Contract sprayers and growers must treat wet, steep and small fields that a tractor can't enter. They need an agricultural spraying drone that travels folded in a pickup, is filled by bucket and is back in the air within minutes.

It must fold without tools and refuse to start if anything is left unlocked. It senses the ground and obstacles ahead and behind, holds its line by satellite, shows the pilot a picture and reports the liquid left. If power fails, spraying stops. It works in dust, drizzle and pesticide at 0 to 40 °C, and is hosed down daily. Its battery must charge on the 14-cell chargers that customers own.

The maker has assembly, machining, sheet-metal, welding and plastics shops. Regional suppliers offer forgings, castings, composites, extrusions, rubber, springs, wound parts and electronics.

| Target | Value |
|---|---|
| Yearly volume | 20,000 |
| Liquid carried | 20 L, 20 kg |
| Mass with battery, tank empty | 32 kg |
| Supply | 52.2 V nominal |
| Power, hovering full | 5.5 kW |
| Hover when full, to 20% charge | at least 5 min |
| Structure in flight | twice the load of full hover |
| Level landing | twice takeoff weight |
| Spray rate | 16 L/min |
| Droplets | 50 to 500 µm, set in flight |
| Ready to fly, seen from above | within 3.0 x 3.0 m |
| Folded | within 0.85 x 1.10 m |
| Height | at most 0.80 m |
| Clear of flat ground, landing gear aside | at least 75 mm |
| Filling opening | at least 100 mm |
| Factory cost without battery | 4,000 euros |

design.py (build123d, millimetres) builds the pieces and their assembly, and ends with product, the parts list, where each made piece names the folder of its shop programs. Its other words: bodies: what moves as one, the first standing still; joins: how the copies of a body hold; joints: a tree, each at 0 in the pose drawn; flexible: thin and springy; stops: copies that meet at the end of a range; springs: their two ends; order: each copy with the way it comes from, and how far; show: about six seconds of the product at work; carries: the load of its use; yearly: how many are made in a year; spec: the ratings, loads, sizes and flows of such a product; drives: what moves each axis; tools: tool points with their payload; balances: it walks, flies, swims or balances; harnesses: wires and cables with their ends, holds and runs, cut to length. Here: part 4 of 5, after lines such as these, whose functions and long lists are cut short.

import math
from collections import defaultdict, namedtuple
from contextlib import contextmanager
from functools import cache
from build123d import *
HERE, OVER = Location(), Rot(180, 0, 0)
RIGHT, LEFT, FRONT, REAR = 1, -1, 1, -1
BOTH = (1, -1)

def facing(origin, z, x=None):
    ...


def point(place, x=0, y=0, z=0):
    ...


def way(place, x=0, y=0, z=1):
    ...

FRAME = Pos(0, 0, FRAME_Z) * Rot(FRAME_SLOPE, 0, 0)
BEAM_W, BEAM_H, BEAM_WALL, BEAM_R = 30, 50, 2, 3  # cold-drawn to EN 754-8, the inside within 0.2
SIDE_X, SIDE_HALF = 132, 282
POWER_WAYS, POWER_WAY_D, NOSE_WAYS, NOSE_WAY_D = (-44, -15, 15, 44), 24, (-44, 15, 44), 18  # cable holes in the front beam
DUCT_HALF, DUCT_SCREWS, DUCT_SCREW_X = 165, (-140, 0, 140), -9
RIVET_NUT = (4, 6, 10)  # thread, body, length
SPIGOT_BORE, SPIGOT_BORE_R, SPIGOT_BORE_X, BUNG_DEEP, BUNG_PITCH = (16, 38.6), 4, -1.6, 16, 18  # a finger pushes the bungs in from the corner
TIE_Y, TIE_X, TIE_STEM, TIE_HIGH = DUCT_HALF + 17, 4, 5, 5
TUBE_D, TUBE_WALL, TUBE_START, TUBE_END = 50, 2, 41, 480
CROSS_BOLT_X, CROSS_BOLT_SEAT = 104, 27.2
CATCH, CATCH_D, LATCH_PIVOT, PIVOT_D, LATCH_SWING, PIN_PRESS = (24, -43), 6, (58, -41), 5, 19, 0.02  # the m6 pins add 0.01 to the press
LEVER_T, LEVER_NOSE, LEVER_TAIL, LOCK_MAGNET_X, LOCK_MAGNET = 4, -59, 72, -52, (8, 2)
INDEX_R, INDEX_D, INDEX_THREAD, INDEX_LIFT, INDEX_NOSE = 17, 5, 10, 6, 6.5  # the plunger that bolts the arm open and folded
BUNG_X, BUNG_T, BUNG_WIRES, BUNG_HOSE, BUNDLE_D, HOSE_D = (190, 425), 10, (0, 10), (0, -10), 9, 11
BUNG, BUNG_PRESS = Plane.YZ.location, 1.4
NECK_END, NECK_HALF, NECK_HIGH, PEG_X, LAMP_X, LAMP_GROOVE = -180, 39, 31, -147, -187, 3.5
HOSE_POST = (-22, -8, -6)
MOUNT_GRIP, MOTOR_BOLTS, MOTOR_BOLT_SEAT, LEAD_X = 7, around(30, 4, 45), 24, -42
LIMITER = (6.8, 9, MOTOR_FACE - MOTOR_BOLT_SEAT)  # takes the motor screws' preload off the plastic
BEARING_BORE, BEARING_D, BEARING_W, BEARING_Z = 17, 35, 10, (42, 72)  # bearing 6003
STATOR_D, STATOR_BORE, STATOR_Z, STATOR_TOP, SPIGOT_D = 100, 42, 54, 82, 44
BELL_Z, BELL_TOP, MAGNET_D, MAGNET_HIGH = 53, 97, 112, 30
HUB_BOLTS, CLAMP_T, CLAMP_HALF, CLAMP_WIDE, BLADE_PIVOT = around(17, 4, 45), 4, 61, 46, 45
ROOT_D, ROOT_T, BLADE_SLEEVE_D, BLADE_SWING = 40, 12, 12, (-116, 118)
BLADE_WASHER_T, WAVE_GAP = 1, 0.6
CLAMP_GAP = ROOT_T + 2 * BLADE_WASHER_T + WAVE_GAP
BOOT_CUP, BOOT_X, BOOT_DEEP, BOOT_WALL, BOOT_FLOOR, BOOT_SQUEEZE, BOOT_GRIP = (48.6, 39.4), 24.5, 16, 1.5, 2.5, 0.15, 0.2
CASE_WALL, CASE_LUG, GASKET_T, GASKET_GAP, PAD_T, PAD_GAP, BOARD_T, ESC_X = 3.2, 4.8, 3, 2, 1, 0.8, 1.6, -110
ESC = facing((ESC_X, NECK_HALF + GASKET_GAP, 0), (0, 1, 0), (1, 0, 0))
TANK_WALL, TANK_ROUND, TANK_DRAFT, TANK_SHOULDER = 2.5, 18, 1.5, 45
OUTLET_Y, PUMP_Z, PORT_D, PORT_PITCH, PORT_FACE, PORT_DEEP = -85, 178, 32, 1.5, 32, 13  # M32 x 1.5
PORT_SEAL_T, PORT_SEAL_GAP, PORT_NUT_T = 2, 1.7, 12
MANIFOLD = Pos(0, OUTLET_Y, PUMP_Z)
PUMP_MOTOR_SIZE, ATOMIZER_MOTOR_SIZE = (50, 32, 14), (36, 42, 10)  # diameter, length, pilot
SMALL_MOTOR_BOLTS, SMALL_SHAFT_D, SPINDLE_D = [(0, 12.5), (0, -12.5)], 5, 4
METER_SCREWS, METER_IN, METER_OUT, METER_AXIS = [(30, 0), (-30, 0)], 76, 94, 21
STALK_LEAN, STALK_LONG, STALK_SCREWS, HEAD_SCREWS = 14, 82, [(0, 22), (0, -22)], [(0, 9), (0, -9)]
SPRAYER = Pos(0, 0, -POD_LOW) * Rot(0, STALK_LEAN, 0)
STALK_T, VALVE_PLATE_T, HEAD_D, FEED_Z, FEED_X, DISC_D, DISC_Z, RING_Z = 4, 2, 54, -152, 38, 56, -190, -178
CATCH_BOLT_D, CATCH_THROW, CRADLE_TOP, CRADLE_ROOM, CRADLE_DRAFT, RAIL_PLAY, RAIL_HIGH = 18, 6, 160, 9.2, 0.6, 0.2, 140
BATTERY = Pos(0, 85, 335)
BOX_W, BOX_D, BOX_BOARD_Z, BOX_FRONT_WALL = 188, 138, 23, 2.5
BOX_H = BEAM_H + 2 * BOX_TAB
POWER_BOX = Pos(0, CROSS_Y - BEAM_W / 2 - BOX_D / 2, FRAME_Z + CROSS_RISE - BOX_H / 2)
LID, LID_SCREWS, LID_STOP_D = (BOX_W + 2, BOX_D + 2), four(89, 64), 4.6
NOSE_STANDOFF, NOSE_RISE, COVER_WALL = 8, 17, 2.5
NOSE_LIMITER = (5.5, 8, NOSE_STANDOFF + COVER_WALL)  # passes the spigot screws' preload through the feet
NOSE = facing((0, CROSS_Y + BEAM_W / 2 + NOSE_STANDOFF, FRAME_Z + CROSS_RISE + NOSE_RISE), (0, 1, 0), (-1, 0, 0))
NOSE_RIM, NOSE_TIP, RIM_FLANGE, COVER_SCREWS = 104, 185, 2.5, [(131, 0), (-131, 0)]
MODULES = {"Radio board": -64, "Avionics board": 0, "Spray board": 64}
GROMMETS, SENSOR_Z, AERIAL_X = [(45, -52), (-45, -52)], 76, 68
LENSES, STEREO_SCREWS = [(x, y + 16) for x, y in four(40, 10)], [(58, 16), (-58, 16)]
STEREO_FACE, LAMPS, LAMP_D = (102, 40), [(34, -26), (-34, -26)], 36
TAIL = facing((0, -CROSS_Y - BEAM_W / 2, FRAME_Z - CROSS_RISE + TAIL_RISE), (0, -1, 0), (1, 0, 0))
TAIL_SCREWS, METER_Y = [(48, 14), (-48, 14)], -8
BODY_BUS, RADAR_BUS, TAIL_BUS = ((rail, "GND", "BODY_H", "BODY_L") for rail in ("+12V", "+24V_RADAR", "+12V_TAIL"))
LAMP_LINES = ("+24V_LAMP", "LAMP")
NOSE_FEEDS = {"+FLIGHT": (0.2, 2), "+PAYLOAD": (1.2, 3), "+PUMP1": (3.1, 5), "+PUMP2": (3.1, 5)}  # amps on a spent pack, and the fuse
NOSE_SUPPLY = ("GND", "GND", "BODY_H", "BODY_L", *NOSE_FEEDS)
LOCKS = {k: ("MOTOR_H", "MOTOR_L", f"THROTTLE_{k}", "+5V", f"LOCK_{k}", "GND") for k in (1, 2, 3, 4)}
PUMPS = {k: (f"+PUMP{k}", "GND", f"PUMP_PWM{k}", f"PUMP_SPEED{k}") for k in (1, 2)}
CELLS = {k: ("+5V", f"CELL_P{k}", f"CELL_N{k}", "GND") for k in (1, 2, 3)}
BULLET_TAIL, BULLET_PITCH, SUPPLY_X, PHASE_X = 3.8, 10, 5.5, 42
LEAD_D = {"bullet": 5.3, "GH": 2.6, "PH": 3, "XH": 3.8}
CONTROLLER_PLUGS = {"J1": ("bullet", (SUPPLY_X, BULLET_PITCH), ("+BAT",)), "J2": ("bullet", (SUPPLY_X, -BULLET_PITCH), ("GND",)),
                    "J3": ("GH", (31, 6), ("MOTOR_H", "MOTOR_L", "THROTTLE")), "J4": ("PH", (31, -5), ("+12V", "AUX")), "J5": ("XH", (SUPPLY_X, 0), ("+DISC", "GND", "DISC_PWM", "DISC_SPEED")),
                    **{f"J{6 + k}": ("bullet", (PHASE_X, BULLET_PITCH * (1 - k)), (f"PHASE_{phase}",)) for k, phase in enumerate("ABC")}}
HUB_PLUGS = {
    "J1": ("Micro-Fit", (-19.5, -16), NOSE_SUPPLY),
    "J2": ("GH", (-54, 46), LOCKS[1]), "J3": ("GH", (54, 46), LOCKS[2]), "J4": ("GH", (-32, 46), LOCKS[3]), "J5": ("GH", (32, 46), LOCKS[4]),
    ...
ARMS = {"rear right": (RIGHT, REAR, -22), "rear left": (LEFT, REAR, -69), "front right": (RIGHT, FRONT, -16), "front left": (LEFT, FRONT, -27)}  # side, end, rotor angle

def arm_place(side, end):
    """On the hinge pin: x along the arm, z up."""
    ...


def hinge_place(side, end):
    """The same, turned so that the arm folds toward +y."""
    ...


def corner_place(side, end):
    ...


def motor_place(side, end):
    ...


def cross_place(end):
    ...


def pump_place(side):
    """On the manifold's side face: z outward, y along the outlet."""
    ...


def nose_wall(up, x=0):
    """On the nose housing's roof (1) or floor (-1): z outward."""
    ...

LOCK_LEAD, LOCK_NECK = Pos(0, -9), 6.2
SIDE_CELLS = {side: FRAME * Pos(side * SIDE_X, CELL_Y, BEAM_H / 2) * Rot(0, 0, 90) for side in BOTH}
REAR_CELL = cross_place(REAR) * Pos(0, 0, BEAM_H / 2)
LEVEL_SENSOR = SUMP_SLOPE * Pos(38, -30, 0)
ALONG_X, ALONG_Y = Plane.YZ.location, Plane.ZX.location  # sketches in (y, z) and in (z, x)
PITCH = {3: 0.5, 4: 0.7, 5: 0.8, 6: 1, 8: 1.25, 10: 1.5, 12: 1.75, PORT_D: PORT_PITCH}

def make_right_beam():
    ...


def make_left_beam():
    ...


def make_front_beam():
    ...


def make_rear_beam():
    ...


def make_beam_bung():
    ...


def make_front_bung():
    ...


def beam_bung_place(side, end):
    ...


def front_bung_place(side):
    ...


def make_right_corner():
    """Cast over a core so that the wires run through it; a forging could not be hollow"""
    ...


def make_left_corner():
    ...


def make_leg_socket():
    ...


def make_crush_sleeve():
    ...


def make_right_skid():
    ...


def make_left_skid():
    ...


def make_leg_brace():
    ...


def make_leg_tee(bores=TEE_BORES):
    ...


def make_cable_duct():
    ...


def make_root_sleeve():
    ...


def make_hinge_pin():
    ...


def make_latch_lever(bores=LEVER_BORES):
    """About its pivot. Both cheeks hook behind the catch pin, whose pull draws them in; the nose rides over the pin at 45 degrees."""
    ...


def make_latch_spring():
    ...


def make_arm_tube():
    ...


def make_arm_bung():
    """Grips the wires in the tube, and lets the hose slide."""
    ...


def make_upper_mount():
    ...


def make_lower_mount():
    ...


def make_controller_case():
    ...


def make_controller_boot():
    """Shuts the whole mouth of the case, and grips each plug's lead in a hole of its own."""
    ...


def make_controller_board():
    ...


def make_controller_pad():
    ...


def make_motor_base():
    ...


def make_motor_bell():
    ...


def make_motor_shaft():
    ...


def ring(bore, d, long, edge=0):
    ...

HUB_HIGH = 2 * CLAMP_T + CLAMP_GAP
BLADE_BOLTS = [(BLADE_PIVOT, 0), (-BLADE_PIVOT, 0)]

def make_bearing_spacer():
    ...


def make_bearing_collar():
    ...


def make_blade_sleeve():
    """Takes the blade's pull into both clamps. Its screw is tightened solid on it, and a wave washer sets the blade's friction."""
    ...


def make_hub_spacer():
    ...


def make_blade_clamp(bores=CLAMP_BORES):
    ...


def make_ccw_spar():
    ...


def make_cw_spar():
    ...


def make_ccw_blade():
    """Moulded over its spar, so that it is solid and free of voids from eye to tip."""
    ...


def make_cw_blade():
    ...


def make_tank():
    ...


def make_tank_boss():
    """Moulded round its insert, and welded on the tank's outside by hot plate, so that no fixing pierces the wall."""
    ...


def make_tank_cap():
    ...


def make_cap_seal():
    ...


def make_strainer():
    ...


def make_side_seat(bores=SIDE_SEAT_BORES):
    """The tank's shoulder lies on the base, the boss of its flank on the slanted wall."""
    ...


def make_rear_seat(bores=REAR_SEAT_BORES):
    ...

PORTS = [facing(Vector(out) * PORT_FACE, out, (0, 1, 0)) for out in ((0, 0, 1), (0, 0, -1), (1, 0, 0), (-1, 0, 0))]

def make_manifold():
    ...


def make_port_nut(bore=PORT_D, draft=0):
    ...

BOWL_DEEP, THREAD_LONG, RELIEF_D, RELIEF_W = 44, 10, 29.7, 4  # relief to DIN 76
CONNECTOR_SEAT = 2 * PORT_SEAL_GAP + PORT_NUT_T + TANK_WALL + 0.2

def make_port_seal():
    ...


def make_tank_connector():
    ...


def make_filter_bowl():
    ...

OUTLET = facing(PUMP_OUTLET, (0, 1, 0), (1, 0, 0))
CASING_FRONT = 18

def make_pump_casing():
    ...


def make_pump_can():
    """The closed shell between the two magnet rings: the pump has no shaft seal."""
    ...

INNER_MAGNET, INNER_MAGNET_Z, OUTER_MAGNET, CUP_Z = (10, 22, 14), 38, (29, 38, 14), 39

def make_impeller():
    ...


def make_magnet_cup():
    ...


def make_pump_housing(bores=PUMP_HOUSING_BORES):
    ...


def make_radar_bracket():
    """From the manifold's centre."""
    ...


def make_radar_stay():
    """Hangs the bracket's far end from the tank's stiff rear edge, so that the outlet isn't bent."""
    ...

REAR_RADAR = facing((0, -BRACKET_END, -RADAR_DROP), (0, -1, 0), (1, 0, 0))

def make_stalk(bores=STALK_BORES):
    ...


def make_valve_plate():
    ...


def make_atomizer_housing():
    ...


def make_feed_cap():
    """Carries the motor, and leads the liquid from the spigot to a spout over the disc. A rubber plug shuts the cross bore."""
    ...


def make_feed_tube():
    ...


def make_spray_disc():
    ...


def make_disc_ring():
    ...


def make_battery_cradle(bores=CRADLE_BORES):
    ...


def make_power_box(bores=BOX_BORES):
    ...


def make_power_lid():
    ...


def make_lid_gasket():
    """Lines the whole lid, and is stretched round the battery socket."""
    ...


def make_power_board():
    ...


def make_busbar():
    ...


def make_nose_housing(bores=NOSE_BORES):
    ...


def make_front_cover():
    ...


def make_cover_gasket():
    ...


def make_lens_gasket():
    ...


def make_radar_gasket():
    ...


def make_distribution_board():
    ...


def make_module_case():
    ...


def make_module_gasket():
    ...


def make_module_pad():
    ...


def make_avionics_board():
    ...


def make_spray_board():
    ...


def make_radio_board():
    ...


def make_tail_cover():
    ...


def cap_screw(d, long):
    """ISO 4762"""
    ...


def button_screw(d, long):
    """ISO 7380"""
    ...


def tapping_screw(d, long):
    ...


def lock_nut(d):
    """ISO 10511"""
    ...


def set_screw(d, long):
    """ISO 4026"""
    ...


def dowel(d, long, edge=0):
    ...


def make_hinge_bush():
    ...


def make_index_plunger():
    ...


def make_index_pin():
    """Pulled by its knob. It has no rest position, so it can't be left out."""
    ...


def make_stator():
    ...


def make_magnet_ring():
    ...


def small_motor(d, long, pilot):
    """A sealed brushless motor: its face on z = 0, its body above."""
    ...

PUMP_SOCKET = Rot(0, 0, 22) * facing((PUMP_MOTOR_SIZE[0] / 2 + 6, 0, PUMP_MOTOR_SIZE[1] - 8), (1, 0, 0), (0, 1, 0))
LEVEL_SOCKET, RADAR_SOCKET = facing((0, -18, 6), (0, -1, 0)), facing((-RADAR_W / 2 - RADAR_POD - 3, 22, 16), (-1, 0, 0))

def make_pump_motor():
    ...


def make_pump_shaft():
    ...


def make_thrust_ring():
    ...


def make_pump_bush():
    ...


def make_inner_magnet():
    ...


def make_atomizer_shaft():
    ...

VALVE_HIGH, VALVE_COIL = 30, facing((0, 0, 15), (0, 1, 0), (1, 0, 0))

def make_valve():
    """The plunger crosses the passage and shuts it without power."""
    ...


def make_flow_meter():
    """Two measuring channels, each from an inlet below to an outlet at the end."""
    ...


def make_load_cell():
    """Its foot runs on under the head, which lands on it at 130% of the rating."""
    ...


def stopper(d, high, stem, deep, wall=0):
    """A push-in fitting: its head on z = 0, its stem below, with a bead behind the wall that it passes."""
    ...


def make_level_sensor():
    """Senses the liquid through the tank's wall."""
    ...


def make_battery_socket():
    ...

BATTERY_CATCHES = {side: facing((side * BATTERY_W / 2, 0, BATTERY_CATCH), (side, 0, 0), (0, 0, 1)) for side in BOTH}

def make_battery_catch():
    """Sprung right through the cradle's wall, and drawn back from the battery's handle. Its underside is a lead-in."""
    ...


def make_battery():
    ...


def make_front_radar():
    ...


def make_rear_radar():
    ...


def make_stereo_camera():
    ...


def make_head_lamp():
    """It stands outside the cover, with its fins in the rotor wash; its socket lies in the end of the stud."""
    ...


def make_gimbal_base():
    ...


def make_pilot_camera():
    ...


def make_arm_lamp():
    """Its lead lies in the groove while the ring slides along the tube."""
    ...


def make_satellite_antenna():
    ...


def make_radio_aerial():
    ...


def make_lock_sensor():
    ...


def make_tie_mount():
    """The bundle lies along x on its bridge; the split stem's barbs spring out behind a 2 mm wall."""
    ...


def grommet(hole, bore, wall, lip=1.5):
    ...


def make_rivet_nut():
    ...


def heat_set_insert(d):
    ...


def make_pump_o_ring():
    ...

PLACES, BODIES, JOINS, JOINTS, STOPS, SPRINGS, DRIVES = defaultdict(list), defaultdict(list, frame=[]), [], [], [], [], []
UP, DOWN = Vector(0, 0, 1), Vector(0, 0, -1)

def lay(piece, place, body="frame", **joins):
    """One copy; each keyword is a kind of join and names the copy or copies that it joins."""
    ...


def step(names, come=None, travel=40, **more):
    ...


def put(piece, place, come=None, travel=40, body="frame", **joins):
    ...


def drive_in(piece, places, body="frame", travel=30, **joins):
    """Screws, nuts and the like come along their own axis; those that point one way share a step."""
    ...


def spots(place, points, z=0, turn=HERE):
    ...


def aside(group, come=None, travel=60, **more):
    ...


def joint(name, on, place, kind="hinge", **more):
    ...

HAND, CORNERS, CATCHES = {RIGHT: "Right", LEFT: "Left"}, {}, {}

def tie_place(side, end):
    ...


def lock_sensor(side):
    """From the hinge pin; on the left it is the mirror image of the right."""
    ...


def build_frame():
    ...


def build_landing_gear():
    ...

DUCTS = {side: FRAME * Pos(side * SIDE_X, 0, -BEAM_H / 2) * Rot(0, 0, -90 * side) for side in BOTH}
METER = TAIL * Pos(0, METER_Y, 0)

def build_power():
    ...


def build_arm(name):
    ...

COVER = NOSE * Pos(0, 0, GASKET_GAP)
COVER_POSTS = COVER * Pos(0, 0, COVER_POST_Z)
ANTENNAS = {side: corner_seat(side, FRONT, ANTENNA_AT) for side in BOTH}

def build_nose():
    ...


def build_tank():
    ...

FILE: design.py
def build_covers():
    for duct in DUCTS.values():
        put("Cable duct", duct, -way(duct), 20)
        drive_in("Button screw M4x10", spots(duct, [(x, DUCT_SCREW_X) for x in DUCT_SCREWS], -1.5, OVER), travel=15)
    lid = POWER_BOX * Pos(0, 0, BOX_H + GASKET_GAP)
    with aside("power lid", UP, 40):
        put("Lid gasket", lid * Pos(0, 0, -GASKET_T), DOWN, glue=put("Power lid", lid))
    drive_in("Tapping screw 2.9x13", spots(lid, LID_SCREWS, COVER_WALL))
    put("Tail cover", TAIL, way(TAIL), 80)
    drive_in("Button screw M4x12", spots(TAIL, TAIL_SCREWS, 3), travel=65)
    with aside("front cover", way(NOSE), 30):
        cover, inside = put("Front cover", COVER), -way(NOSE)
        put("Cover gasket", COVER * Pos(0, 0, NOSE_RIM - GASKET_T), inside, glue=cover)
        put("Lens gasket", COVER * Pos(0, 0, NOSE_TIP - COVER_WALL - GASKET_T), inside, 90, glue=cover)
        drive_in("Head lamp", spots(COVER, LAMPS, NOSE_TIP))
        drive_in("Lock nut M8", spots(COVER, LAMPS, NOSE_TIP - COVER_WALL, OVER))
        put("Stereo camera", COVER_POSTS, inside, 90)
        drive_in("Tapping screw 2.9x9.5", spots(COVER_POSTS, STEREO_SCREWS, -2, OVER))
    drive_in("Button screw M4x10", spots(COVER, COVER_SCREWS, NOSE_RIM + 4))


def build_propeller(name):
    side, end, angle = ARMS[name]
    rotor, hub = f"{name} rotor", motor_place(side, end) * Rot(0, 0, angle) * Pos(0, 0, BELL_TOP)
    up = way(hub)
    with aside(f"{name} propeller", up, 30):
        put("Blade clamp", hub, body=rotor)
        step([lay("Blade sleeve", place, rotor) for place in spots(hub, BLADE_BOLTS)], -up)  # a flat spanner holds the heads between clamp and bell
        put("Hub spacer", hub * Pos(0, 0, CLAMP_T), up, body=rotor)
        for number, turn in enumerate((0, 180), 1):
            pivot, body = hub * Rot(0, 0, turn) * Pos(BLADE_PIVOT, 0, CLAMP_T), f"{name} blade {number}"
            put("Blade washer", pivot, up, body=rotor)
            hand, eye = "CCW" if side == end else "CW", pivot * Pos(0, 0, BLADE_WASHER_T + ROOT_T / 2)
            with aside(body, up):
                blade = put(f"{hand} blade", eye, up, body=body, overmould=put(f"{hand} spar", eye, body=body))
            washer = put("Blade washer", pivot * Pos(0, 0, BLADE_WASHER_T + ROOT_T), up, body=rotor)
            put("Wave washer", pivot * Pos(0, 0, CLAMP_GAP - WAVE_GAP), up, body=rotor)
            joint(body, rotor, pivot, range=sorted(side * end * angle for angle in BLADE_SWING), holds_by=[washer, blade])
        put("Blade clamp", hub * Pos(0, 0, HUB_HIGH - CLAMP_T), up, body=rotor)
        drive_in("Button screw M8x16", spots(hub, BLADE_BOLTS, HUB_HIGH), rotor)
    drive_in("Button screw M5x35", spots(hub, HUB_BOLTS, HUB_HIGH), rotor, 40)

def build_battery():
    pack, drawn_back = lay("Battery", BATTERY), {}
    for side, place in BATTERY_CATCHES.items():
        name = f"{HAND[side].lower()} battery catch"
        catch = lay("Battery catch", BATTERY * place, name)
        drawn_back[catch] = way(place) * -CATCH_THROW
        joint(name, "frame", BATTERY * place * OVER, "slide", range=[0, CATCH_THROW], holds_by=[catch, pack])
        STOPS.extend({"joint": name, "at": travel, "between": [catch, pack]} for travel in (0, CATCH_THROW))
    step([pack, *drawn_back], UP, 200, aside=drawn_back)


build_frame()
build_landing_gear()
build_power()
for arm_name in ARMS:
    build_arm(arm_name)
build_nose()
build_tank()
build_covers()
for arm_name in ARMS:
    build_propeller(arm_name)
build_battery()


# ---------------------------------------------------------------- wiring and hoses
#
# Rails
#   +BAT        52.2 V (46 spent, 60 charged), 105 A in hover, 350 A for seconds: battery (its own switch, fuse and protection) > socket > busbars > four XT90 > speed controllers
#   +FLIGHT     0.2 A: +BAT over a 2 A fuse on the power board > the first 5 V converter of flight control, and the radio's
#   +PAYLOAD    1.2 A: +BAT over a 3 A fuse > the 12 V and 24 V converters, and the second 5 V converter of flight control
#   +PUMP1, 2   3.1 A each: +BAT over a 5 A fuse each > pump (driver built in)
#   +DISC       2.8 A: +BAT over a 4 A fuse on each rear speed controller > atomizer motor (driver built in)
#   +5V_FLIGHT  0.3 A from either of its two converters, over diodes > avionics; it doesn't leave the distribution board by any wire
#   +5V_RADIO   0.6 A > radio
#   +24V_RADAR  0.5 A > front radar
#   +24V_LAMP   0.5 A > head lamps
#   +12V        0.75 A > stereo camera, gimbal and +5V (0.15 A) > spray module, load cells, lock sensors, level sensor; 0.6 A on each speed controller > valve or arm lamp
#   +12V_TAIL   0.85 A > rear radar, flow meter
# Signals
#   lift motors: three phases from the speed controller beside them, sensorless; controllers on the MOTOR bus (CAN), each with a PWM throttle line in reserve
#   pumps: PWM and speed to the spray module; load cells and level sensor likewise; atomizers and valves: from the rear speed controllers
#   radars, flow meter, cameras and battery: BODY bus (CAN); lock sensors: avionics module, which doesn't start with an arm unlatched or a battery catch held in
# Stopping: the battery's button cuts every rail, the remote control stops the motors, and the valves shut without power.

HUB, POWER, SIGNAL_AMPS, SCREENED = "Distribution board-1", "Power board-1", 0.02, "screened flexible"
THREADED = {"keyed": "by length", "fitted_in_place": True}  # the crimped contacts click into their housing after threading
BULLET = {"by": "bullet", "keyed": "by colour", "amps": 60, "mm2": 6}  # 4 mm gold-plated motor bullets


def lead(copy, place, by="lead", **more):
    return {"on": copy, "by": by, "at": place.position, "out": way(place), "row": way(place, 1, 0, 0), **more}


def plug(board, ref, **more):
    return {"board": board, "ref": ref, **more}


def hold(place, **by):
    return {"at": place.position, "along": way(place), **by}


def bung(place, copy):
    return hold(place, by=copy, after=copy)


def via(place, *points, x=1, z=1):
    """Points that the fitter leads a run through; x or z of -1 mirrors them."""
    return [point(place, x * u, v, z * w) for u, v, w in points]


def cores(nets, amps, first=1):
    """Net, its pin at each end, colour and current."""
    for k, net in enumerate(nets):
        colour = "red" if net[0] == "+" else "black" if net in ("GND", "AUX", "LAMP") or "PHASE" in net else None
        yield [net, str(first + k), str(k + 1), *((colour, amps) if colour else (("yellow", "green")[k % 2], SIGNAL_AMPS))]


def wires(nets, start, end, supply, amps):
    return [[net, f"{start}.{a}", f"{end}.{b}", f"{supply if load > SIGNAL_AMPS else 'AWG26'} silicone {colour}", load] for net, a, b, colour, load in cores(nets, amps)]


def cable(nets, start, end, mm2, d, amps=0.05, first=1, kind="flexible"):
    return {"kind": f"{len(nets)}x{mm2} {kind} cable", "d": d, "from": start, "to": end, "cores": list(cores(nets, amps, first))}


def harness(name, after, ends, runs, holds=None, **lines):
    """Each run names its ends and holds in turn, with points between them; the free lengths come from CUT_LENGTHS."""
    lengths = iter(CUT_LENGTHS.get(name) or CUT_LENGTHS[" ".join(word for word in name.split() if word not in ("left", "right"))])

    def measured(run):
        return [*(item for stop in run[:-1] for item in ([stop, next(lengths)] if isinstance(stop, str) else [stop])), run[-1]]

    runs = [{**run, "via": measured(run["via"])} if isinstance(run, dict) else measured(run) for run in runs]
    HARNESSES.append({"name": name, "after": after, "ends": ends, "holds": holds or {}, "runs": runs, **lines})


def sleeved(*run, cover="braid"):
    return {"via": list(run), "cover": cover}


def tied(*run):
    return sleeved(*run, cover="ties")


def out_of_nose(side, x):
    """Over the top edge of the distribution board, down behind the modules and into the front beam."""
    return [*via(NOSE, (x, 59, 52), (x, 56, 30), (x, 38, 16)), *via(NOSE, (44, -4, 13), (44, -17, 0), x=-side), *via(cross_place(FRONT), (47, 8, 0), (60, 0, 0), x=side)]


def into_boot(motor, ref):
    """Square through the plug's own hole in the controller's boot."""
    x, y = CONTROLLER_PLUGS[ref][1]
    return via(motor * ESC, (x, -y, -BOOT_DEEP - 3), (x, -y, BOOT_FLOOR - BOOT_DEEP))


def wire_arm(number, name):
    side, end, _ = ARMS[name]
    root, hinge, corner, motor = arm_place(side, end), hinge_place(side, end), corner_place(side, end), motor_place(side, end)
    beam, board, ref, outlet = cross_place(FRONT), f"Controller board-{number}", f"J{number + 1}", 44 if end == FRONT else 15
    x = HUB_PLUGS[ref][1][0]
    ends = {"power": plug(POWER, f"J{2 + POWER_WAYS.index(side * outlet)}", keyed="by length"), "nose": plug(HUB, ref, after="@electronics", **THREADED),
            "lock": lead(f"Lock sensor-{CORNER_ORDER.index((side, end)) + 1}", hinge * lock_sensor(side) * LOCK_LEAD * Pos(0, 0, -LOCK_NECK) * OVER, "JST SH 3"),
            "plus": plug(board, "J1", **BULLET), "minus": plug(board, "J2", **BULLET), "bus": plug(board, "J3", fitted_in_place=True)}
    holds = {"beam": bung(front_bung_place(side) * Pos(0, end * BUNG_PITCH / 2), f"Front bung-{BOTH.index(side) + 1}"),
             **{key: bung(root * BUNG * Pos(*BUNG_WIRES, at + BUNG_T / 2), f"Arm bung-{2 * number - 1 + k}") for k, (key, at) in enumerate(zip(("root", "tip"), BUNG_X))}}
    runs = [["power", *via(beam, (outlet, -17, 2 * end), (outlet + 5, -6, 4 * end), (outlet + 17, -1.6, 8 * end), x=side), "beam"],
            tied("nose", point(NOSE, x, 53, 68), *out_of_nose(side, x - 4 * side * (end == FRONT)), "beam")]
    lines = [["GND", "power.1", "minus.1", "AWG10 silicone black", 29], ["+BAT", "power.2", "plus.1", "AWG10 silicone red", 29]]
    cables = [cable((*LOCKS[number][:2], f"THROTTLE_{number}>THROTTLE"), "nose", "bus", 0.08, LEAD_D["GH"], kind=SCREENED), cable(LOCKS[number][3:], "nose", "lock", 0.08, 2.2, first=4)]
    up = -end * side  # the z of hinge and corner that points up
    fork = [*via(corner, (-12, 17, 8), z=up), *via(hinge, (8, 13, 8), (40, 9, 7), (CROSS_BOLT_X, 10, 9), z=up), "root"]
    to_lock = [*via(corner, (-40, -2, 7), (-12, -8, 7), z=side), "lock"]
    if end == FRONT:
        runs += [sleeved("beam", *via(corner, (-70, 20, 8), z=up), *fork), ["beam", *via(corner, (-80, 17, 0), z=side), *to_lock]]
    else:
        holds |= {key: bung(beam_bung_place(side, at), f"Beam bung-{k}") for k, (key, at) in enumerate((("front", FRONT), ("corner", REAR)), 2 * number - 1)}
        runs += [sleeved("beam", *via(corner_place(side, FRONT), (-98, 23, 7), (-79, 30, 2), (-73, 48, -1), (-74, 68, 1), z=side), "front"),
                 sleeved("front", *via(FRAME, *((SIDE_X + SPIGOT_BORE_X, y, 0) for y in (130, 0, -130)), x=side), "corner"),
                 sleeved("corner", *via(corner, (-72, 45, 1), (-55, 22, 6), z=side), *fork),
                 ["corner", *via(corner, (-72, 42, 0), (-62, 16, 4), z=side), *to_lock]]
    runs += [tied("root", "tip"), ["tip", *via(motor, (-135, -4, 10), (-113, 2, 9)), *into_boot(motor, "J1"), "plus"],
             ["tip", *via(motor, (-135, 3, 2), (-113, 7, -7)), *into_boot(motor, "J2"), "minus"],
             ["tip", *via(motor, (-125, -11, 9), (-95, -10, 7), (-81, 6, 6)), *into_boot(motor, "J3"), "bus"]]
    harness(f"{name} arm", f"Latch pin-{number}", ends, runs, holds, wires=lines, cables=cables)

    ends, runs, lines = {}, [], []
    for k, phase in enumerate("ABC"):
        y, z = 5.4 * (1 - k), BULLET_PITCH * (1 - k)
        ends |= {f"coil {phase}": lead(f"Stator-{number}", motor * facing((LEAD_X, y, STATOR_Z - 4), DOWN)), phase: plug(board, f"J{6 + k}", **BULLET)}
        runs.append([f"coil {phase}", *via(motor, (LEAD_X, y, 30), (-47 - z / 3, y / 2 + 2, 14 + z / 2), (-62, y / 3 + 7, z)), *into_boot(motor, f"J{6 + k}"), phase])
        lines.append([f"PHASE_{phase}", f"coil {phase}.1", f"{phase}.1", f"AWG10 silicone {('blue', 'yellow', 'white')[k]}", 38])
    harness(f"{name} motor", f"@{name} motor", ends, runs, wires=lines)
    aux, from_aux = plug(board, "J4", fitted_in_place=True), into_boot(motor, "J4")[::-1]
    if end == FRONT:
        lamp = f"Arm lamp-{number - 2}"
        harness(f"{name} lamp", lamp, {"board": aux, "lamp": lead(lamp, motor * Pos(LAMP_X, 0, -TUBE_D / 2 - LAMP_GROOVE), pitch=1.2)},
                [["board", *from_aux, *via(motor, (-82, 4, -10), (-105, -8, -13), (-160, 0, -10), (LAMP_X + 4, 0, -13)), "lamp"]],
                cables=[cable(("+12V", "AUX"), "board", "lamp", 0.14, LEAD_D["PH"], 0.2)])
        return
    sprayer, mount = motor * SPRAYER, f"Tie mount-{4 + number}"
    valve = sprayer * Pos(FEED_X, 0, -STALK_LONG)
    harness(f"{name} atomizer", f"@{HAND[side].lower()} atomizer",
            {"board": plug(board, "J5", fitted_in_place=True), "motor": lead(f"Atomizer motor-{number}", sprayer * Pos(0, 0, FEED_Z + ATOMIZER_MOTOR_SIZE[1]), pitch=1.7)},
            [["board", *into_boot(motor, "J5")[::-1], *via(motor, (-97, 9, -8), (-75, 8, -20), (-30, 7, -18), (-3, 1, -22)), *via(sprayer, (0, 0, -5), (0, 0, -STALK_LONG)), "motor"]],
            cables=[cable(CONTROLLER_PLUGS["J5"][2], "board", "motor", 0.25, LEAD_D["XH"], 2.8)])
    harness(f"{name} valve", f"@{HAND[side].lower()} valve",
            {"board": aux, "valve": lead(f"Valve-{number}", valve * VALVE_COIL * facing((0, -10, 28), (0, -1, 0)), pitch=1.4)},
            [["board", *from_aux, *via(motor, (-75, 13, -14), (-60, 15, -18), (-40, 24, -20), (10, 28, -18), (31, 26, -22), (36, 26, -36), (30, 27, -68)), "valve"]],
            cables=[cable(("+12V", "AUX"), "board", "valve", 0.14, LEAD_D["PH"], 0.5)])
    harness(f"{name} hose", f"Latch pin-{number}",
            {"meter": lead("Flow meter-1", METER * facing((side * METER_OUT, 0, METER_AXIS), (side, 0, 0)), "fitting"), "valve": lead(f"Valve-{number}", valve * Pos(0, 0, VALVE_HIGH), "fitting")},
            [["meter", *via(corner, (-85, -13, -8), (-55, -2, -9), (-22, 13, -9), z=side), *via(hinge, (4, 13, -9), (40, 8, -8), (CROSS_BOLT_X, 10, -9), z=side),
              *via(root, *((at, 0, BUNG_HOSE[1]) for at in BUNG_X)), *via(motor, (-100, -8, -5)), "post", *via(motor, (24, -3, -4), (40, 0, -32)), "valve"]],
            {"post": hold(motor * Pos(*HOSE_POST) * Pos(0, 0, TIE_HIGH + HOSE_D / 2) * ALONG_X, tie=mount, after=mount)},
            cables=[{"kind": HOSE, "d": HOSE_D, "from": "meter", "to": "valve"}])


def wire_tank(number, side):
    hand, pump = HAND[side].lower(), pump_place(side)
    outlet, socket = pump * OUTLET, PLACES["Pump motor"][number - 1] * PUMP_SOCKET
    ends = {"nose": plug(HUB, f"J{number + 5}", fitted_in_place=True),
            "pump": lead(f"Pump motor-{number}", socket, "M8 4", keyed="by length"), "side cell": lead(f"Load cell-{number}", SIDE_CELLS[side] * CELL_LEAD, "solder", pitch=2)}
    holds = {key: hold(tie_place(side, end) * Pos(0, 0, TIE_HIGH + 3.4) * ALONG_X, tie=f"Tie mount-{k}") for k, (key, end) in enumerate((("front", FRONT), ("rear", REAR)), 2 * number - 1)}
    runs = [sleeved("nose", *via(NOSE, (50, -24, 87), (48, -40, 92), (46, -56, 77), (45, -59, 52), (45, -55, 22), (45, -52, -15), x=-side),
                    *via(HERE, (70, 275, 447), (125, 220, 438), x=side), "front"),
            sleeved("front", "rear") | {"in": f"Cable duct-{number}"}, ["rear", *via(HERE, (134, -195, 320), (131, -180, 294), (130, -125, 286), x=side), point(socket, z=52), "pump"],
            ["rear", *via(FRAME, (128, -208, -37), (108, -203, -35), (105, -186, -15), (109, -180, 15), (120, -168, 32), (131, -146, 31), x=side), "side cell"]]
    cables = [cable(PUMPS[number], "nose", "pump", 0.5, 5.2, NOSE_FEEDS[f"+PUMP{number}"][0]), cable(CELLS[number], "nose", "side cell", 0.08, 2.6, first=5, kind=SCREENED)]
    if side == RIGHT:
        ends["level"] = lead("Level sensor-1", LEVEL_SENSOR * LEVEL_SOCKET, "M8 3")
        runs.append(["rear", *via(HERE, (132, -205, 320), (128, -200, 280), (112, -165, 243)), "level"])
        cables.append(cable(("+5V", "GND", "LEVEL"), "nose", "level", 0.14, 2.6, first=9))
    else:
        ends |= {"radar": lead("Rear radar-1", MANIFOLD * REAR_RADAR * RADAR_SOCKET, "M8 5"), "meter": lead("Flow meter-1", METER * facing((-55, -13, 16), (0, -1, 0), (1, 0, 0)), pitch=1.2),
                 "cell": lead("Load cell-3", REAR_CELL * CELL_LEAD, "solder", pitch=2)}
        runs += [["rear", *via(HERE, (-132, -210, 315), (-134, -245, 235), (-137, -266, 175), (-124, -271, 153)), "radar"],
                 ["rear", *via(HERE, (-130, -215, 322), (-95, -268, 308), (-62, -315, 305), (-55, -343, 306)), "meter"],
                 ["rear", *via(HERE, (-125, -220, 320), (-102, -262, 322), (-92, -293, 356), (-78, -316, 368)), "cell"]]
        cables += [cable(nets, "nose", end, 0.14, 3, amps, first, SCREENED) for nets, end, amps, first in ((TAIL_BUS, "radar", 0.7, 9), (TAIL_BUS, "meter", 0.2, 13), (CELLS[3], "cell", 0.05, 17))]
    harness(f"{hand} tank", "Rear radar-1", ends, runs, holds, cables=cables)
    harness(f"{hand} pump hose", "Rear radar-1",  # at the pump it is clamped over the barb
            {"pump": lead(f"Pump casing-{number}", outlet, "fitting"), "meter": lead("Flow meter-1", METER * facing((side * METER_IN, -22, METER_AXIS), (0, -1, 0)), "fitting")},
            [["pump", point(outlet, z=90), *via(HERE, (72, -310, 232), (76, -351, 272), x=side), "meter"]], cables=[{"kind": HOSE, "d": HOSE_D, "from": "pump", "to": "meter"}])


def wire_nose():
    harness("nose supply", "@electronics", {"box": plug(POWER, "J6"), "nose": plug(HUB, "J1")},
            [sleeved("box", *via(cross_place(FRONT), (56, -56, 5), (30, -38, 9), (15, -17, 7), (15, 12, 2)),
              *via(NOSE, (-15, -18, 3), (-15, -30, 15), (-15, -53, 26), (-15, -59, 52), (-15, -55, 78), (-15, -38, 91), (-15, -22, 85)), "nose", cover="twisted")],
            wires=[[net, *line, NOSE_FEEDS.get(net, [amps])[0]] for net, *line, amps in wires(NOSE_SUPPLY, "box", "nose", "AWG20", 3.8)])
    for name, copy, up, ref, amps, points in (("front radar", "Front radar-1", 1, "J8", 0.5, ((0, 45, 77), (0, 29, 72))), ("gimbal", "Gimbal base-1", -1, "J9", 0.3, ((2, -45, 77), (7, -28, 71)))):
        harness(name, "@electronics", {"unit": lead(copy, NOSE * nose_wall(up) * OVER, pitch=1.2), "nose": plug(HUB, ref)}, [sleeved("unit", *via(NOSE, *points), "nose", cover="twisted")],
                wires=wires(HUB_PLUGS[ref][2], "nose", "unit", "AWG26", amps))
    for number, side in enumerate(BOTH, 1):
        coax = [{"kind": "micro coax", "d": 1.37, "from": "nose", "to": "antenna"}]
        harness(f"{HAND[side].lower()} antenna", "@electronics",
                {"nose": plug(HUB, f"J{10 + number}", exit=UP), "antenna": lead(f"Satellite antenna-{number}", ANTENNAS[side] * Pos(0, 0, -9) * OVER)},
                [["nose", point(NOSE, -side * 13, 50, 57), *out_of_nose(side, -side * 13), front_bung_place(side).position,
                  *via(corner_place(side, FRONT), (-92, 27, -2), (-82, 40, -5), (-77, 51, -12), z=side), "antenna"]], cables=coax)
        harness(f"{HAND[side].lower()} aerial", "@electronics",
                {"nose": plug(HUB, f"J{12 + number}", exit=DOWN), "antenna": lead(f"Radio aerial-{3 - number}", NOSE * nose_wall(-1, -side * AERIAL_X) * Pos(0, 0, -13) * OVER)},
                [["nose", point(NOSE, -side * 73, -26, 65), "antenna"]], cables=coax)
    ends = {"nose": plug(HUB, "J10", fitted_in_place=True), "camera": lead("Stereo camera-1", COVER_POSTS * Pos(20, 16, -14) * OVER, pitch=1.2),
            **{f"lamp{k}": lead(f"Head lamp-{k}", COVER * Pos(x, y, NOSE_TIP - 13) * OVER, "JST GH 2", keyed="by length") for k, (x, y) in enumerate(LAMPS, 1)}}
    harness("front cover", "Stereo camera-1", ends,
            [["nose", *via(NOSE, (66, 26, 85), (30, 34, 96), (-20, 26, 84), (-16, 6, 78), (0, 0, 92)), "fork"], *(["fork", end] for end in list(ends)[1:])], {"fork": hold(NOSE * Pos(0, 0, 110))},
            cables=[cable(BODY_BUS, "nose", "camera", 0.14, 3, 0.35, kind=SCREENED), *(cable(LAMP_LINES, "nose", f"lamp{k}", 0.14, 2.4, 0.25, 3 + 2 * k) for k in (1, 2))])


HOSE, CELL_LEAD, CORNER_ORDER = "clear braided silicone hose, 8 mm bore", facing((-57, 0, 6), (-1, 0, 0), (0, 1, 0)), list(CORNERS)
CUT_LENGTHS = {
    "rear arm": (105, 205, 105, 533, 333, 149, 237, 84, 82, 130), "front arm": (73, 210, 340, 144, 237, 84, 82, 130), "rear motor": (72, 83, 100), "front motor": (72, 83, 100),
    "front lamp": (170,), "rear atomizer": (270,), "rear valve": (235,), "rear hose": (714, 145), "pump hose": (306,),
    "right tank": (345, 364, 195, 188, 180), "left tank": (345, 364, 245, 188, 256, 230, 215),
    "nose supply": (290,), "front radar": (60,), "gimbal": (53,), "antenna": (280,), "aerial": (70,), "front cover": (195, 67, 82, 82)}
HARNESSES = []
for numbered in enumerate(ARMS, 1):
    wire_arm(*numbered)
for numbered in enumerate(BOTH, 1):
    wire_tank(*numbered)
wire_nose()


if __name__ == "__main__":
    def copies(name, piece):
        return [place * piece for place in PLACES[name]]

    assembly = Compound(children=[
        *copies("Right beam", make_right_beam()),  # Right beam
        *copies("Beam bung", make_beam_bung()),  # Beam bung
        *copies("Front bung", make_front_bung()),  # Front bung
        *copies("Rivet nut", make_rivet_nut()),  # Rivet nut
        *copies("Tie mount", make_tie_mount()),  # Tie mount
        *copies("Right corner", make_right_corner()),  # Right corner
        *copies("Catch pin", dowel(CATCH_D, 20)),  # Catch pin
        *copies("Lock sensor", make_lock_sensor()),  # Lock sensor
        *copies("Front beam", make_front_beam()),  # Front beam
        *copies("Rear beam", make_rear_beam()),  # Rear beam
        *copies("Left beam", make_left_beam()),  # Left beam
        *copies("Left corner", make_left_corner()),  # Left corner
        *copies("Right skid", make_right_skid()),  # Right skid
        *copies("Leg tee", make_leg_tee()),  # Leg tee
        *copies("Leg socket", make_leg_socket()),  # Leg socket
        *copies("Leg brace", make_leg_brace()),  # Leg brace
        *copies("Left skid", make_left_skid()),  # Left skid
        *copies("Crush sleeve", make_crush_sleeve()),  # Crush sleeve
        *copies("Washer M6", ring(6.4, 12, 1.6)),  # Washer M6
        *copies("Battery cradle", make_battery_cradle()),  # Battery cradle
        *copies("Power box", make_power_box()),  # Power box
        *copies("Drain valve", stopper(14, 3, 8.9, 5, COVER_WALL)),  # Drain valve
        *copies("Box grommet", grommet(POWER_WAY_D, POWER_WAY_D - 3, BEAM_WALL + BOX_FRONT_WALL)),  # Box grommet
        *copies("Beam grommet", grommet(NOSE_WAY_D, NOSE_WAY_D - 3, BEAM_WALL)),  # Beam grommet
        *copies("Power board", make_power_board()),  # Power board
        *copies("Busbar", make_busbar()),  # Busbar
        *copies("Battery socket", make_battery_socket()),  # Battery socket
        *copies("Load cell", make_load_cell()),  # Load cell
        *copies("Side seat", make_side_seat()),  # Side seat
        *copies("Rear seat", make_rear_seat()),  # Rear seat
        *copies("Flow meter", make_flow_meter()),  # Flow meter
        *copies("Root sleeve", make_root_sleeve()),  # Root sleeve
        *copies("Hinge bush", make_hinge_bush()),  # Hinge bush
        *copies("Arm tube", make_arm_tube()),  # Arm tube
        *copies("Arm bung", make_arm_bung()),  # Arm bung
        *copies("Motor base", make_motor_base()),  # Motor base
        *copies("Bearing inner ring", ring(BEARING_BORE, 22.8, BEARING_W)),  # Bearing inner ring
        *copies("Bearing outer ring", ring(23, BEARING_D, BEARING_W, 0.3)),  # Bearing outer ring
        *copies("Bearing spacer", make_bearing_spacer()),  # Bearing spacer
        *copies("Stator", make_stator()),  # Stator
        *copies("Motor bell", make_motor_bell()),  # Motor bell
        *copies("Magnet ring", make_magnet_ring()),  # Magnet ring
        *copies("Motor shaft", make_motor_shaft()),  # Motor shaft
        *copies("Bearing collar", make_bearing_collar()),  # Bearing collar
        *copies("Upper mount", make_upper_mount()),  # Upper mount
        *copies("Compression limiter", ring(*LIMITER)),  # Compression limiter
        *copies("Lower mount", make_lower_mount()),  # Lower mount
        *copies("Stalk", make_stalk()),  # Stalk
        *copies("Valve", make_valve()),  # Valve
        *copies("Valve plunger", dowel(8, 19)),  # Valve plunger
        *copies("Valve plate", make_valve_plate()),  # Valve plate
        *copies("Atomizer housing", make_atomizer_housing()),  # Atomizer housing
        *copies("Feed tube", make_feed_tube()),  # Feed tube
        *copies("Feed cap", make_feed_cap()),  # Feed cap
        *copies("Feed plug", stopper(10, 2.5, 7.9, 6.5)),  # Feed plug
        *copies("Atomizer motor", small_motor(*ATOMIZER_MOTOR_SIZE)),  # Atomizer motor
        *copies("Atomizer shaft", make_atomizer_shaft()),  # Atomizer shaft
        *copies("Spray disc", make_spray_disc()),  # Spray disc
        *copies("Disc ring", make_disc_ring()),  # Disc ring
        *copies("Hinge pin", make_hinge_pin()),  # Hinge pin
        *copies("Washer M8", ring(8.4, 16, 1.6)),  # Washer M8
        *copies("Latch spring", make_latch_spring()),  # Latch spring
        *copies("Latch lever", make_latch_lever()),  # Latch lever
        *copies("Lock magnet", dowel(*LOCK_MAGNET, 0.2)),  # Lock magnet
        *copies("Latch pin", dowel(PIVOT_D, 20)),  # Latch pin
        *copies("Index plunger", make_index_plunger()),  # Index plunger
        *copies("Index pin", make_index_pin()),  # Index pin
        *copies("Controller case", make_controller_case()),  # Controller case
        *copies("Controller pad", make_controller_pad()),  # Controller pad
        *copies("Controller board", make_controller_board()),  # Controller board
        *copies("Controller boot", make_controller_boot()),  # Controller boot
        *copies("Blind plug", stopper(7, 2.5, LEAD_D["XH"] + 0.2, 5)),  # Blind plug
        *copies("Arm lamp", make_arm_lamp()),  # Arm lamp
        *copies("Nose housing", make_nose_housing()),  # Nose housing
        *copies("Insert M4", heat_set_insert(4)),  # Insert M4
        *copies("Grommet", grommet(16, 12, COVER_WALL)),  # Grommet
        *copies("Radar gasket", make_radar_gasket()),  # Radar gasket
        *copies("Front radar", make_front_radar()),  # Front radar
        *copies("Gimbal base", make_gimbal_base()),  # Gimbal base
        *copies("Pilot camera", make_pilot_camera()),  # Pilot camera
        *copies("Washer M4", ring(4.3, 9, 0.8)),  # Washer M4
        *copies("Radio aerial", make_radio_aerial()),  # Radio aerial
        *copies("Nose limiter", ring(*NOSE_LIMITER)),  # Nose limiter
        *copies("Washer M5", ring(5.3, 10, 1)),  # Washer M5
        *copies("Satellite antenna", make_satellite_antenna()),  # Satellite antenna
        *copies("Distribution board", make_distribution_board()),  # Distribution board
        *copies("Module case", make_module_case()),  # Module case
        *copies("Module pad", make_module_pad()),  # Module pad
        *copies("Radio board", make_radio_board()),  # Radio board
        *copies("Module gasket", make_module_gasket()),  # Module gasket
        *copies("Avionics board", make_avionics_board()),  # Avionics board
        *copies("Spray board", make_spray_board()),  # Spray board
        *copies("Tank", make_tank()),  # Tank
        *copies("Tank boss", make_tank_boss()),  # Tank boss
        *copies("Tank insert", heat_set_insert(5)),  # Tank insert
        *copies("Tank plug", stopper(28, 3, 17.6, 7, TANK_WALL)),  # Tank plug
        *copies("Level sensor", make_level_sensor()),  # Level sensor
        *copies("Tank connector", make_tank_connector()),  # Tank connector
        *copies("Port seal", make_port_seal()),  # Port seal
        *copies("Port nut", make_port_nut()),  # Port nut
        *copies("Manifold", make_manifold()),  # Manifold
        *copies("Pump casing", make_pump_casing()),  # Pump casing
        *copies("Pump O-ring", make_pump_o_ring()),  # Pump O-ring
        *copies("Pump spindle", dowel(SPINDLE_D, 40)),  # Pump spindle
        *copies("Thrust ring", make_thrust_ring()),  # Thrust ring
        *copies("Impeller", make_impeller()),  # Impeller
        *copies("Pump bush", make_pump_bush()),  # Pump bush
        *copies("Inner magnet", make_inner_magnet()),  # Inner magnet
        *copies("Pump can", make_pump_can()),  # Pump can
        *copies("Pump motor", make_pump_motor()),  # Pump motor
        *copies("Pump shaft", make_pump_shaft()),  # Pump shaft
        *copies("Pump housing", make_pump_housing()),  # Pump housing
        *copies("Magnet cup", make_magnet_cup()),  # Magnet cup
        *copies("Outer magnet", ring(*OUTER_MAGNET)),  # Outer magnet
        *copies("Filter bowl", make_filter_bowl()),  # Filter bowl
        *copies("Filter screen", ring(23, 24, 100)),  # Filter screen
        *copies("Radar stay", make_radar_stay()),  # Radar stay
        *copies("Radar bracket", make_radar_bracket()),  # Radar bracket
        *copies("Rear radar", make_rear_radar()),  # Rear radar
        *copies("Strainer", make_strainer()),  # Strainer
        *copies("Tank cap", make_tank_cap()),  # Tank cap
        *copies("Cap seal", make_cap_seal()),  # Cap seal
        *copies("Cap vent", stopper(20, 5, 8.9, 6, COVER_WALL)),  # Cap vent
        *copies("Cable duct", make_cable_duct()),  # Cable duct
        *copies("Power lid", make_power_lid()),  # Power lid
        *copies("Lid gasket", make_lid_gasket()),  # Lid gasket
        *copies("Tail cover", make_tail_cover()),  # Tail cover
        *copies("Front cover", make_front_cover()),  # Front cover
        *copies("Cover gasket", make_cover_gasket()),  # Cover gasket
        *copies("Lens gasket", make_lens_gasket()),  # Lens gasket
        *copies("Stereo camera", make_stereo_camera()),  # Stereo camera
        *copies("Head lamp", make_head_lamp()),  # Head lamp
        *copies("Blade clamp", make_blade_clamp()),  # Blade clamp
        *copies("Hub spacer", make_hub_spacer()),  # Hub spacer
        *copies("Blade sleeve", make_blade_sleeve()),  # Blade sleeve
        *copies("CW spar", make_cw_spar()),  # CW spar
        *copies("CCW spar", make_ccw_spar()),  # CCW spar
        *copies("Blade washer", ring(BLADE_SLEEVE_D + 0.2, 32, BLADE_WASHER_T)),  # Blade washer
        *copies("Wave washer", ring(BLADE_SLEEVE_D + 0.5, 24, WAVE_GAP + 0.2)),  # Wave washer
        *copies("CW blade", make_cw_blade()),  # CW blade
        *copies("CCW blade", make_ccw_blade()),  # CCW blade
        *copies("Battery", make_battery()),  # Battery
        *copies("Battery catch", make_battery_catch()),  # Battery catch
        *copies("Button screw M4x10", button_screw(4, 10)),  # Button screw M4x10
        *copies("Button screw M4x12", button_screw(4, 12)),  # Button screw M4x12
        *copies("Button screw M4x14", button_screw(4, 14)),  # Button screw M4x14
        *copies("Button screw M5x12", button_screw(5, 12)),  # Button screw M5x12
        *copies("Button screw M5x20", button_screw(5, 20)),  # Button screw M5x20
        *copies("Button screw M5x35", button_screw(5, 35)),  # Button screw M5x35
        *copies("Button screw M5x8", button_screw(5, 8)),  # Button screw M5x8
        *copies("Button screw M8x16", button_screw(8, 16)),  # Button screw M8x16
        *copies("Lock nut M10", lock_nut(10)),  # Lock nut M10
        *copies("Lock nut M4", lock_nut(4)),  # Lock nut M4
        *copies("Lock nut M5", lock_nut(5)),  # Lock nut M5
        *copies("Lock nut M6", lock_nut(6)),  # Lock nut M6
        *copies("Lock nut M8", lock_nut(8)),  # Lock nut M8
        *copies("Screw M3x10", cap_screw(3, 10)),  # Screw M3x10
        *copies("Screw M3x6", cap_screw(3, 6)),  # Screw M3x6
        *copies("Screw M3x8", cap_screw(3, 8)),  # Screw M3x8
        *copies("Screw M4x20", cap_screw(4, 20)),  # Screw M4x20
        *copies("Screw M5x65", cap_screw(5, 65)),  # Screw M5x65
        *copies("Screw M6x20", cap_screw(6, 20)),  # Screw M6x20
        *copies("Screw M6x45", cap_screw(6, 45)),  # Screw M6x45
        *copies("Set screw M3x4", set_screw(3, 4)),  # Set screw M3x4
        *copies("Set screw M6x8", set_screw(6, 8)),  # Set screw M6x8
        *copies("Tapping screw 2.9x13", tapping_screw(2.9, 13)),  # Tapping screw 2.9x13
        *copies("Tapping screw 2.9x16", tapping_screw(2.9, 16)),  # Tapping screw 2.9x16
        *copies("Tapping screw 2.9x9.5", tapping_screw(2.9, 9.5)),  # Tapping screw 2.9x9.5
        *copies("Tapping screw 3.5x16", tapping_screw(3.5, 16)),  # Tapping screw 3.5x16
        *copies("Tapping screw 4.2x13", tapping_screw(4.2, 13)),  # Tapping screw 4.2x13
        *copies("Tapping screw 4.2x16", tapping_screw(4.2, 16)),  # Tapping screw 4.2x16
    ])


def made(material, finish, *names, **more):
    return {name: {"folder": name.lower().replace(" ", "_"), "material": material, "finish": finish, **more} for name in names}


def bought(what, material, finish, grams, *threads):
    return {"bought": what, "material": material, "finish": finish, "grams": grams, **({"threads": list(threads)} if threads else {})}


def threads(d, start, end, at=((0, 0),), male=False, on=HERE):
    return [{"male": male, "d": d, "pitch": PITCH[d], "from": point(on, x, y, start), "to": point(on, x, y, end)} for x, y in at]


STANDARDS = {"Screw": "ISO4762", "Button screw": "ISO7380", "Tapping screw": "TAPPING", "Lock nut": "ISO10511", "Set screw": "ISO4026", "Washer": "ISO7089"}

BLACK, DARK, GREY, SILVER = "#1c1d20 paint", "#26282b plastic", "#8b8d94 plastic", "aluminium"
LIFT_MOTOR = "frameless outrunner motor 100 x 28, 36 teeth 42 poles, 59 rpm/V, 52 V 4600 W peak"
PUMP_MOTOR = "sealed brushless motor 50 x 32 with driver, 52 V 110 W, IP67"
COUPLING = "8-pole magnetic coupling 38 x 14 with encapsulated inner ring, 0.4 N m"
ATOMIZER_MOTOR = "sealed brushless motor 36 x 42 with driver and slinger, 52 V 150 W, IP67"
SOLENOID_VALVE, GIMBAL = "solenoid valve DN6, normally shut, 12 V 6 W", "camera on a one-axis gimbal with brushless servo motor, 12 V 3 W"
PLUNGER = "index plunger M10 x 5 with return spring, without rest position"
FLIGHT_BATTERY = "lithium flight battery 14S 52.2 V 15.5 Ah with switch, fuse, protection circuit, thermistor and spring catches, each with a switch read over CAN"
SPINNING = {f"{name} rotor": side * end for name, (side, end, _) in ARMS.items()}
UNLOCKED = {f"{name} {lock}": travel for name in ARMS for lock, travel in (("latch", LATCH_SWING), ("index", INDEX_LIFT))}
SPRAYING = {f"{hand} {unit}": sense for hand in ("left", "right") for unit, sense in (("pump", 1), ("atomizer", -1))}


def turns(joints, count):
    return {name: sense * 360 * count for name, sense in joints.items()}


product = {
    "name": "Folding 20 L quadcopter crop sprayer",
    "yearly": 20000,
    "pieces": {
        **made("aluminium 6061-T6", "#1c1d20 anodised", "Right beam", "Left beam", "Front beam", "Rear beam", "Right skid", "Left skid", "Leg brace", "Blade clamp", "Hub spacer"),
        **made("aluminium 6061-T6", SILVER, "Bearing spacer", "Magnet cup", "Crush sleeve"),
        **made("aluminium A356", BLACK, "Right corner", "Left corner"),  # heat-treated to T6
        **made("aluminium A380", BLACK, "Leg socket", "Root sleeve", "Latch lever", "Motor base", "Controller case", "Module case"),
        **made("aluminium A380", SILVER, "Motor bell"),
        **made("aluminium 5052-H32", BLACK, "Radar bracket"),
        **made("aluminium 5052-H32", SILVER, "Radar stay"),
        **made("stainless steel 304", "stainless steel", "Hinge pin", "Blade sleeve", "Latch spring", "Valve plate"),  # pin, sleeve and spring are of cold-drawn wire
        **made("stainless steel 303", "stainless steel", "Motor shaft", "Bearing collar"),
        **made("copper", "tin", "Busbar"),
        **made("PA6-GF30", DARK, "Upper mount", "Lower mount", "Leg tee", "Side seat", "Rear seat", "Battery cradle", "Stalk", "Atomizer housing", "Pump housing"),
        **made("PA6-GF30", "#3b3c40 plastic", "CW spar", "CCW spar", "CW blade", "CCW blade"),
        **made("PA6-GF30 V0", DARK, "Power box", "Power lid"),
        **made("PP-GF30", DARK, "Pump can", "Feed cap"),
        **made("PP-GF30", DARK, "Manifold", threads=[thread for port in PORTS for thread in threads(PORT_D, 0, -PORT_DEEP, on=port)]),
        **made("PP-GF30", DARK, "Port nut", threads=threads(PORT_D, 0, PORT_NUT_T)),
        **made("PP-GF30", DARK, "Filter bowl", threads=threads(PORT_D, -THREAD_LONG, PORT_SEAL_GAP - RELIEF_W, male=True)),
        **made("PP-GF30", DARK, "Tank connector", threads=threads(PORT_D, -THREAD_LONG, CONNECTOR_SEAT - RELIEF_W, male=True)),
        **made("PP-GF30", DARK, "Pump casing", threads=threads(PORT_D, -THREAD_LONG, CASING_FRONT - RELIEF_W, male=True)),
        **made("acetal (POM)", DARK, "Impeller", "Spray disc", "Disc ring"),
        **made("HDPE", "#f1eef0 plastic", "Tank", "Tank boss"),
        **made("PP", "#4a484e plastic", "Tank cap", "Strainer"),
        **made("PC-ABS", GREY, "Nose housing", "Front cover", "Tail cover"),
        **made("PVC", DARK, "Cable duct"),
        **made("silicone", "white rubber", "Feed tube"),
        **made("silicone", "#7d9fc4 rubber", "Controller pad", "Module pad"),  # ceramic-filled gap pad of 3 W/(m K)
        **made("rubber EPDM", "black rubber", "Port seal", "Controller boot"),
        **made("foam", "black rubber", "Arm bung", "Beam bung", "Front bung", "Module gasket", "Lid gasket", "Cover gasket", "Lens gasket", "Radar gasket", "Cap seal"),  # closed-cell EPDM
        **made("FR4", "green", "Controller board", "Power board", "Distribution board", *MODULES),
        **{name: {"bought": f"{STANDARDS[kind]} {size}", "finish": "stainless steel"} for name in PLACES for kind, _, size in [name.rpartition(" ")] if kind in STANDARDS},
        "Catch pin": {"bought": "ISO2338 6x20", "finish": "stainless steel"},
        "Latch pin": {"bought": "ISO2338 5x20", "finish": "stainless steel"},
        "Pump spindle": {"bought": "ISO2338 4x40", "finish": "stainless steel"},
        "Lock magnet": {"bought": "MAGNET 8x2"},
        "Insert M4": {"bought": "INSERT M4x8"},
        "Tank insert": {"bought": "INSERT M5x8"},
        "Pump O-ring": {"bought": "ORING 46x2", "material": "rubber FKM"},
        "Bearing inner ring": {"bought": "BEARING 6003"},
        "Bearing outer ring": {"bought": "BEARING 6003"},
        "Arm tube": bought("roll-wrapped carbon fibre tube 50 x 46, cut and drilled", "carbon fibre", "#202124 plastic", 205),
        "Index plunger": bought(PLUNGER, "stainless steel", "stainless steel", 8, *threads(INDEX_THREAD, 0, -INDEX_NOSE, male=True)),
        "Index pin": bought(PLUNGER, "stainless steel", "blackened steel", 7),
        "Hinge bush": bought("flanged fibre-filled polymer bush 10 x 12 x 7, 80 N/mm2", "PA6-GF30", DARK, 0.6),
        "Compression limiter": bought("compression limiter for M6, 8 long", "stainless steel", "stainless steel", 1.7),
        "Nose limiter": bought("compression limiter for M5, 10.5 long", "stainless steel", "stainless steel", 2.2),
        "Rivet nut": bought("knurled rivet nut M4 with flush head", "stainless steel", "stainless steel", 1.2, *threads(4, 0, -RIVET_NUT[2])),
        "Blade washer": bought("PTFE thrust washer 12 x 32 x 1", "PTFE", "white plastic", 1.5),
        "Wave washer": bought("wave spring washer 12.5 x 24 x 0.4, 150 N", "stainless spring steel 301", "stainless steel", 1) | {"flexible": True},
        "Stator": bought(LIFT_MOTOR, "steel", "copper", 980),
        "Magnet ring": bought(LIFT_MOTOR, "steel", "steel", 365),
        "Pump motor": bought(PUMP_MOTOR, "aluminium", BLACK, 185, *threads(3, 0, 7, SMALL_MOTOR_BOLTS)),
        "Pump shaft": bought(PUMP_MOTOR, "stainless steel", "stainless steel", 5),
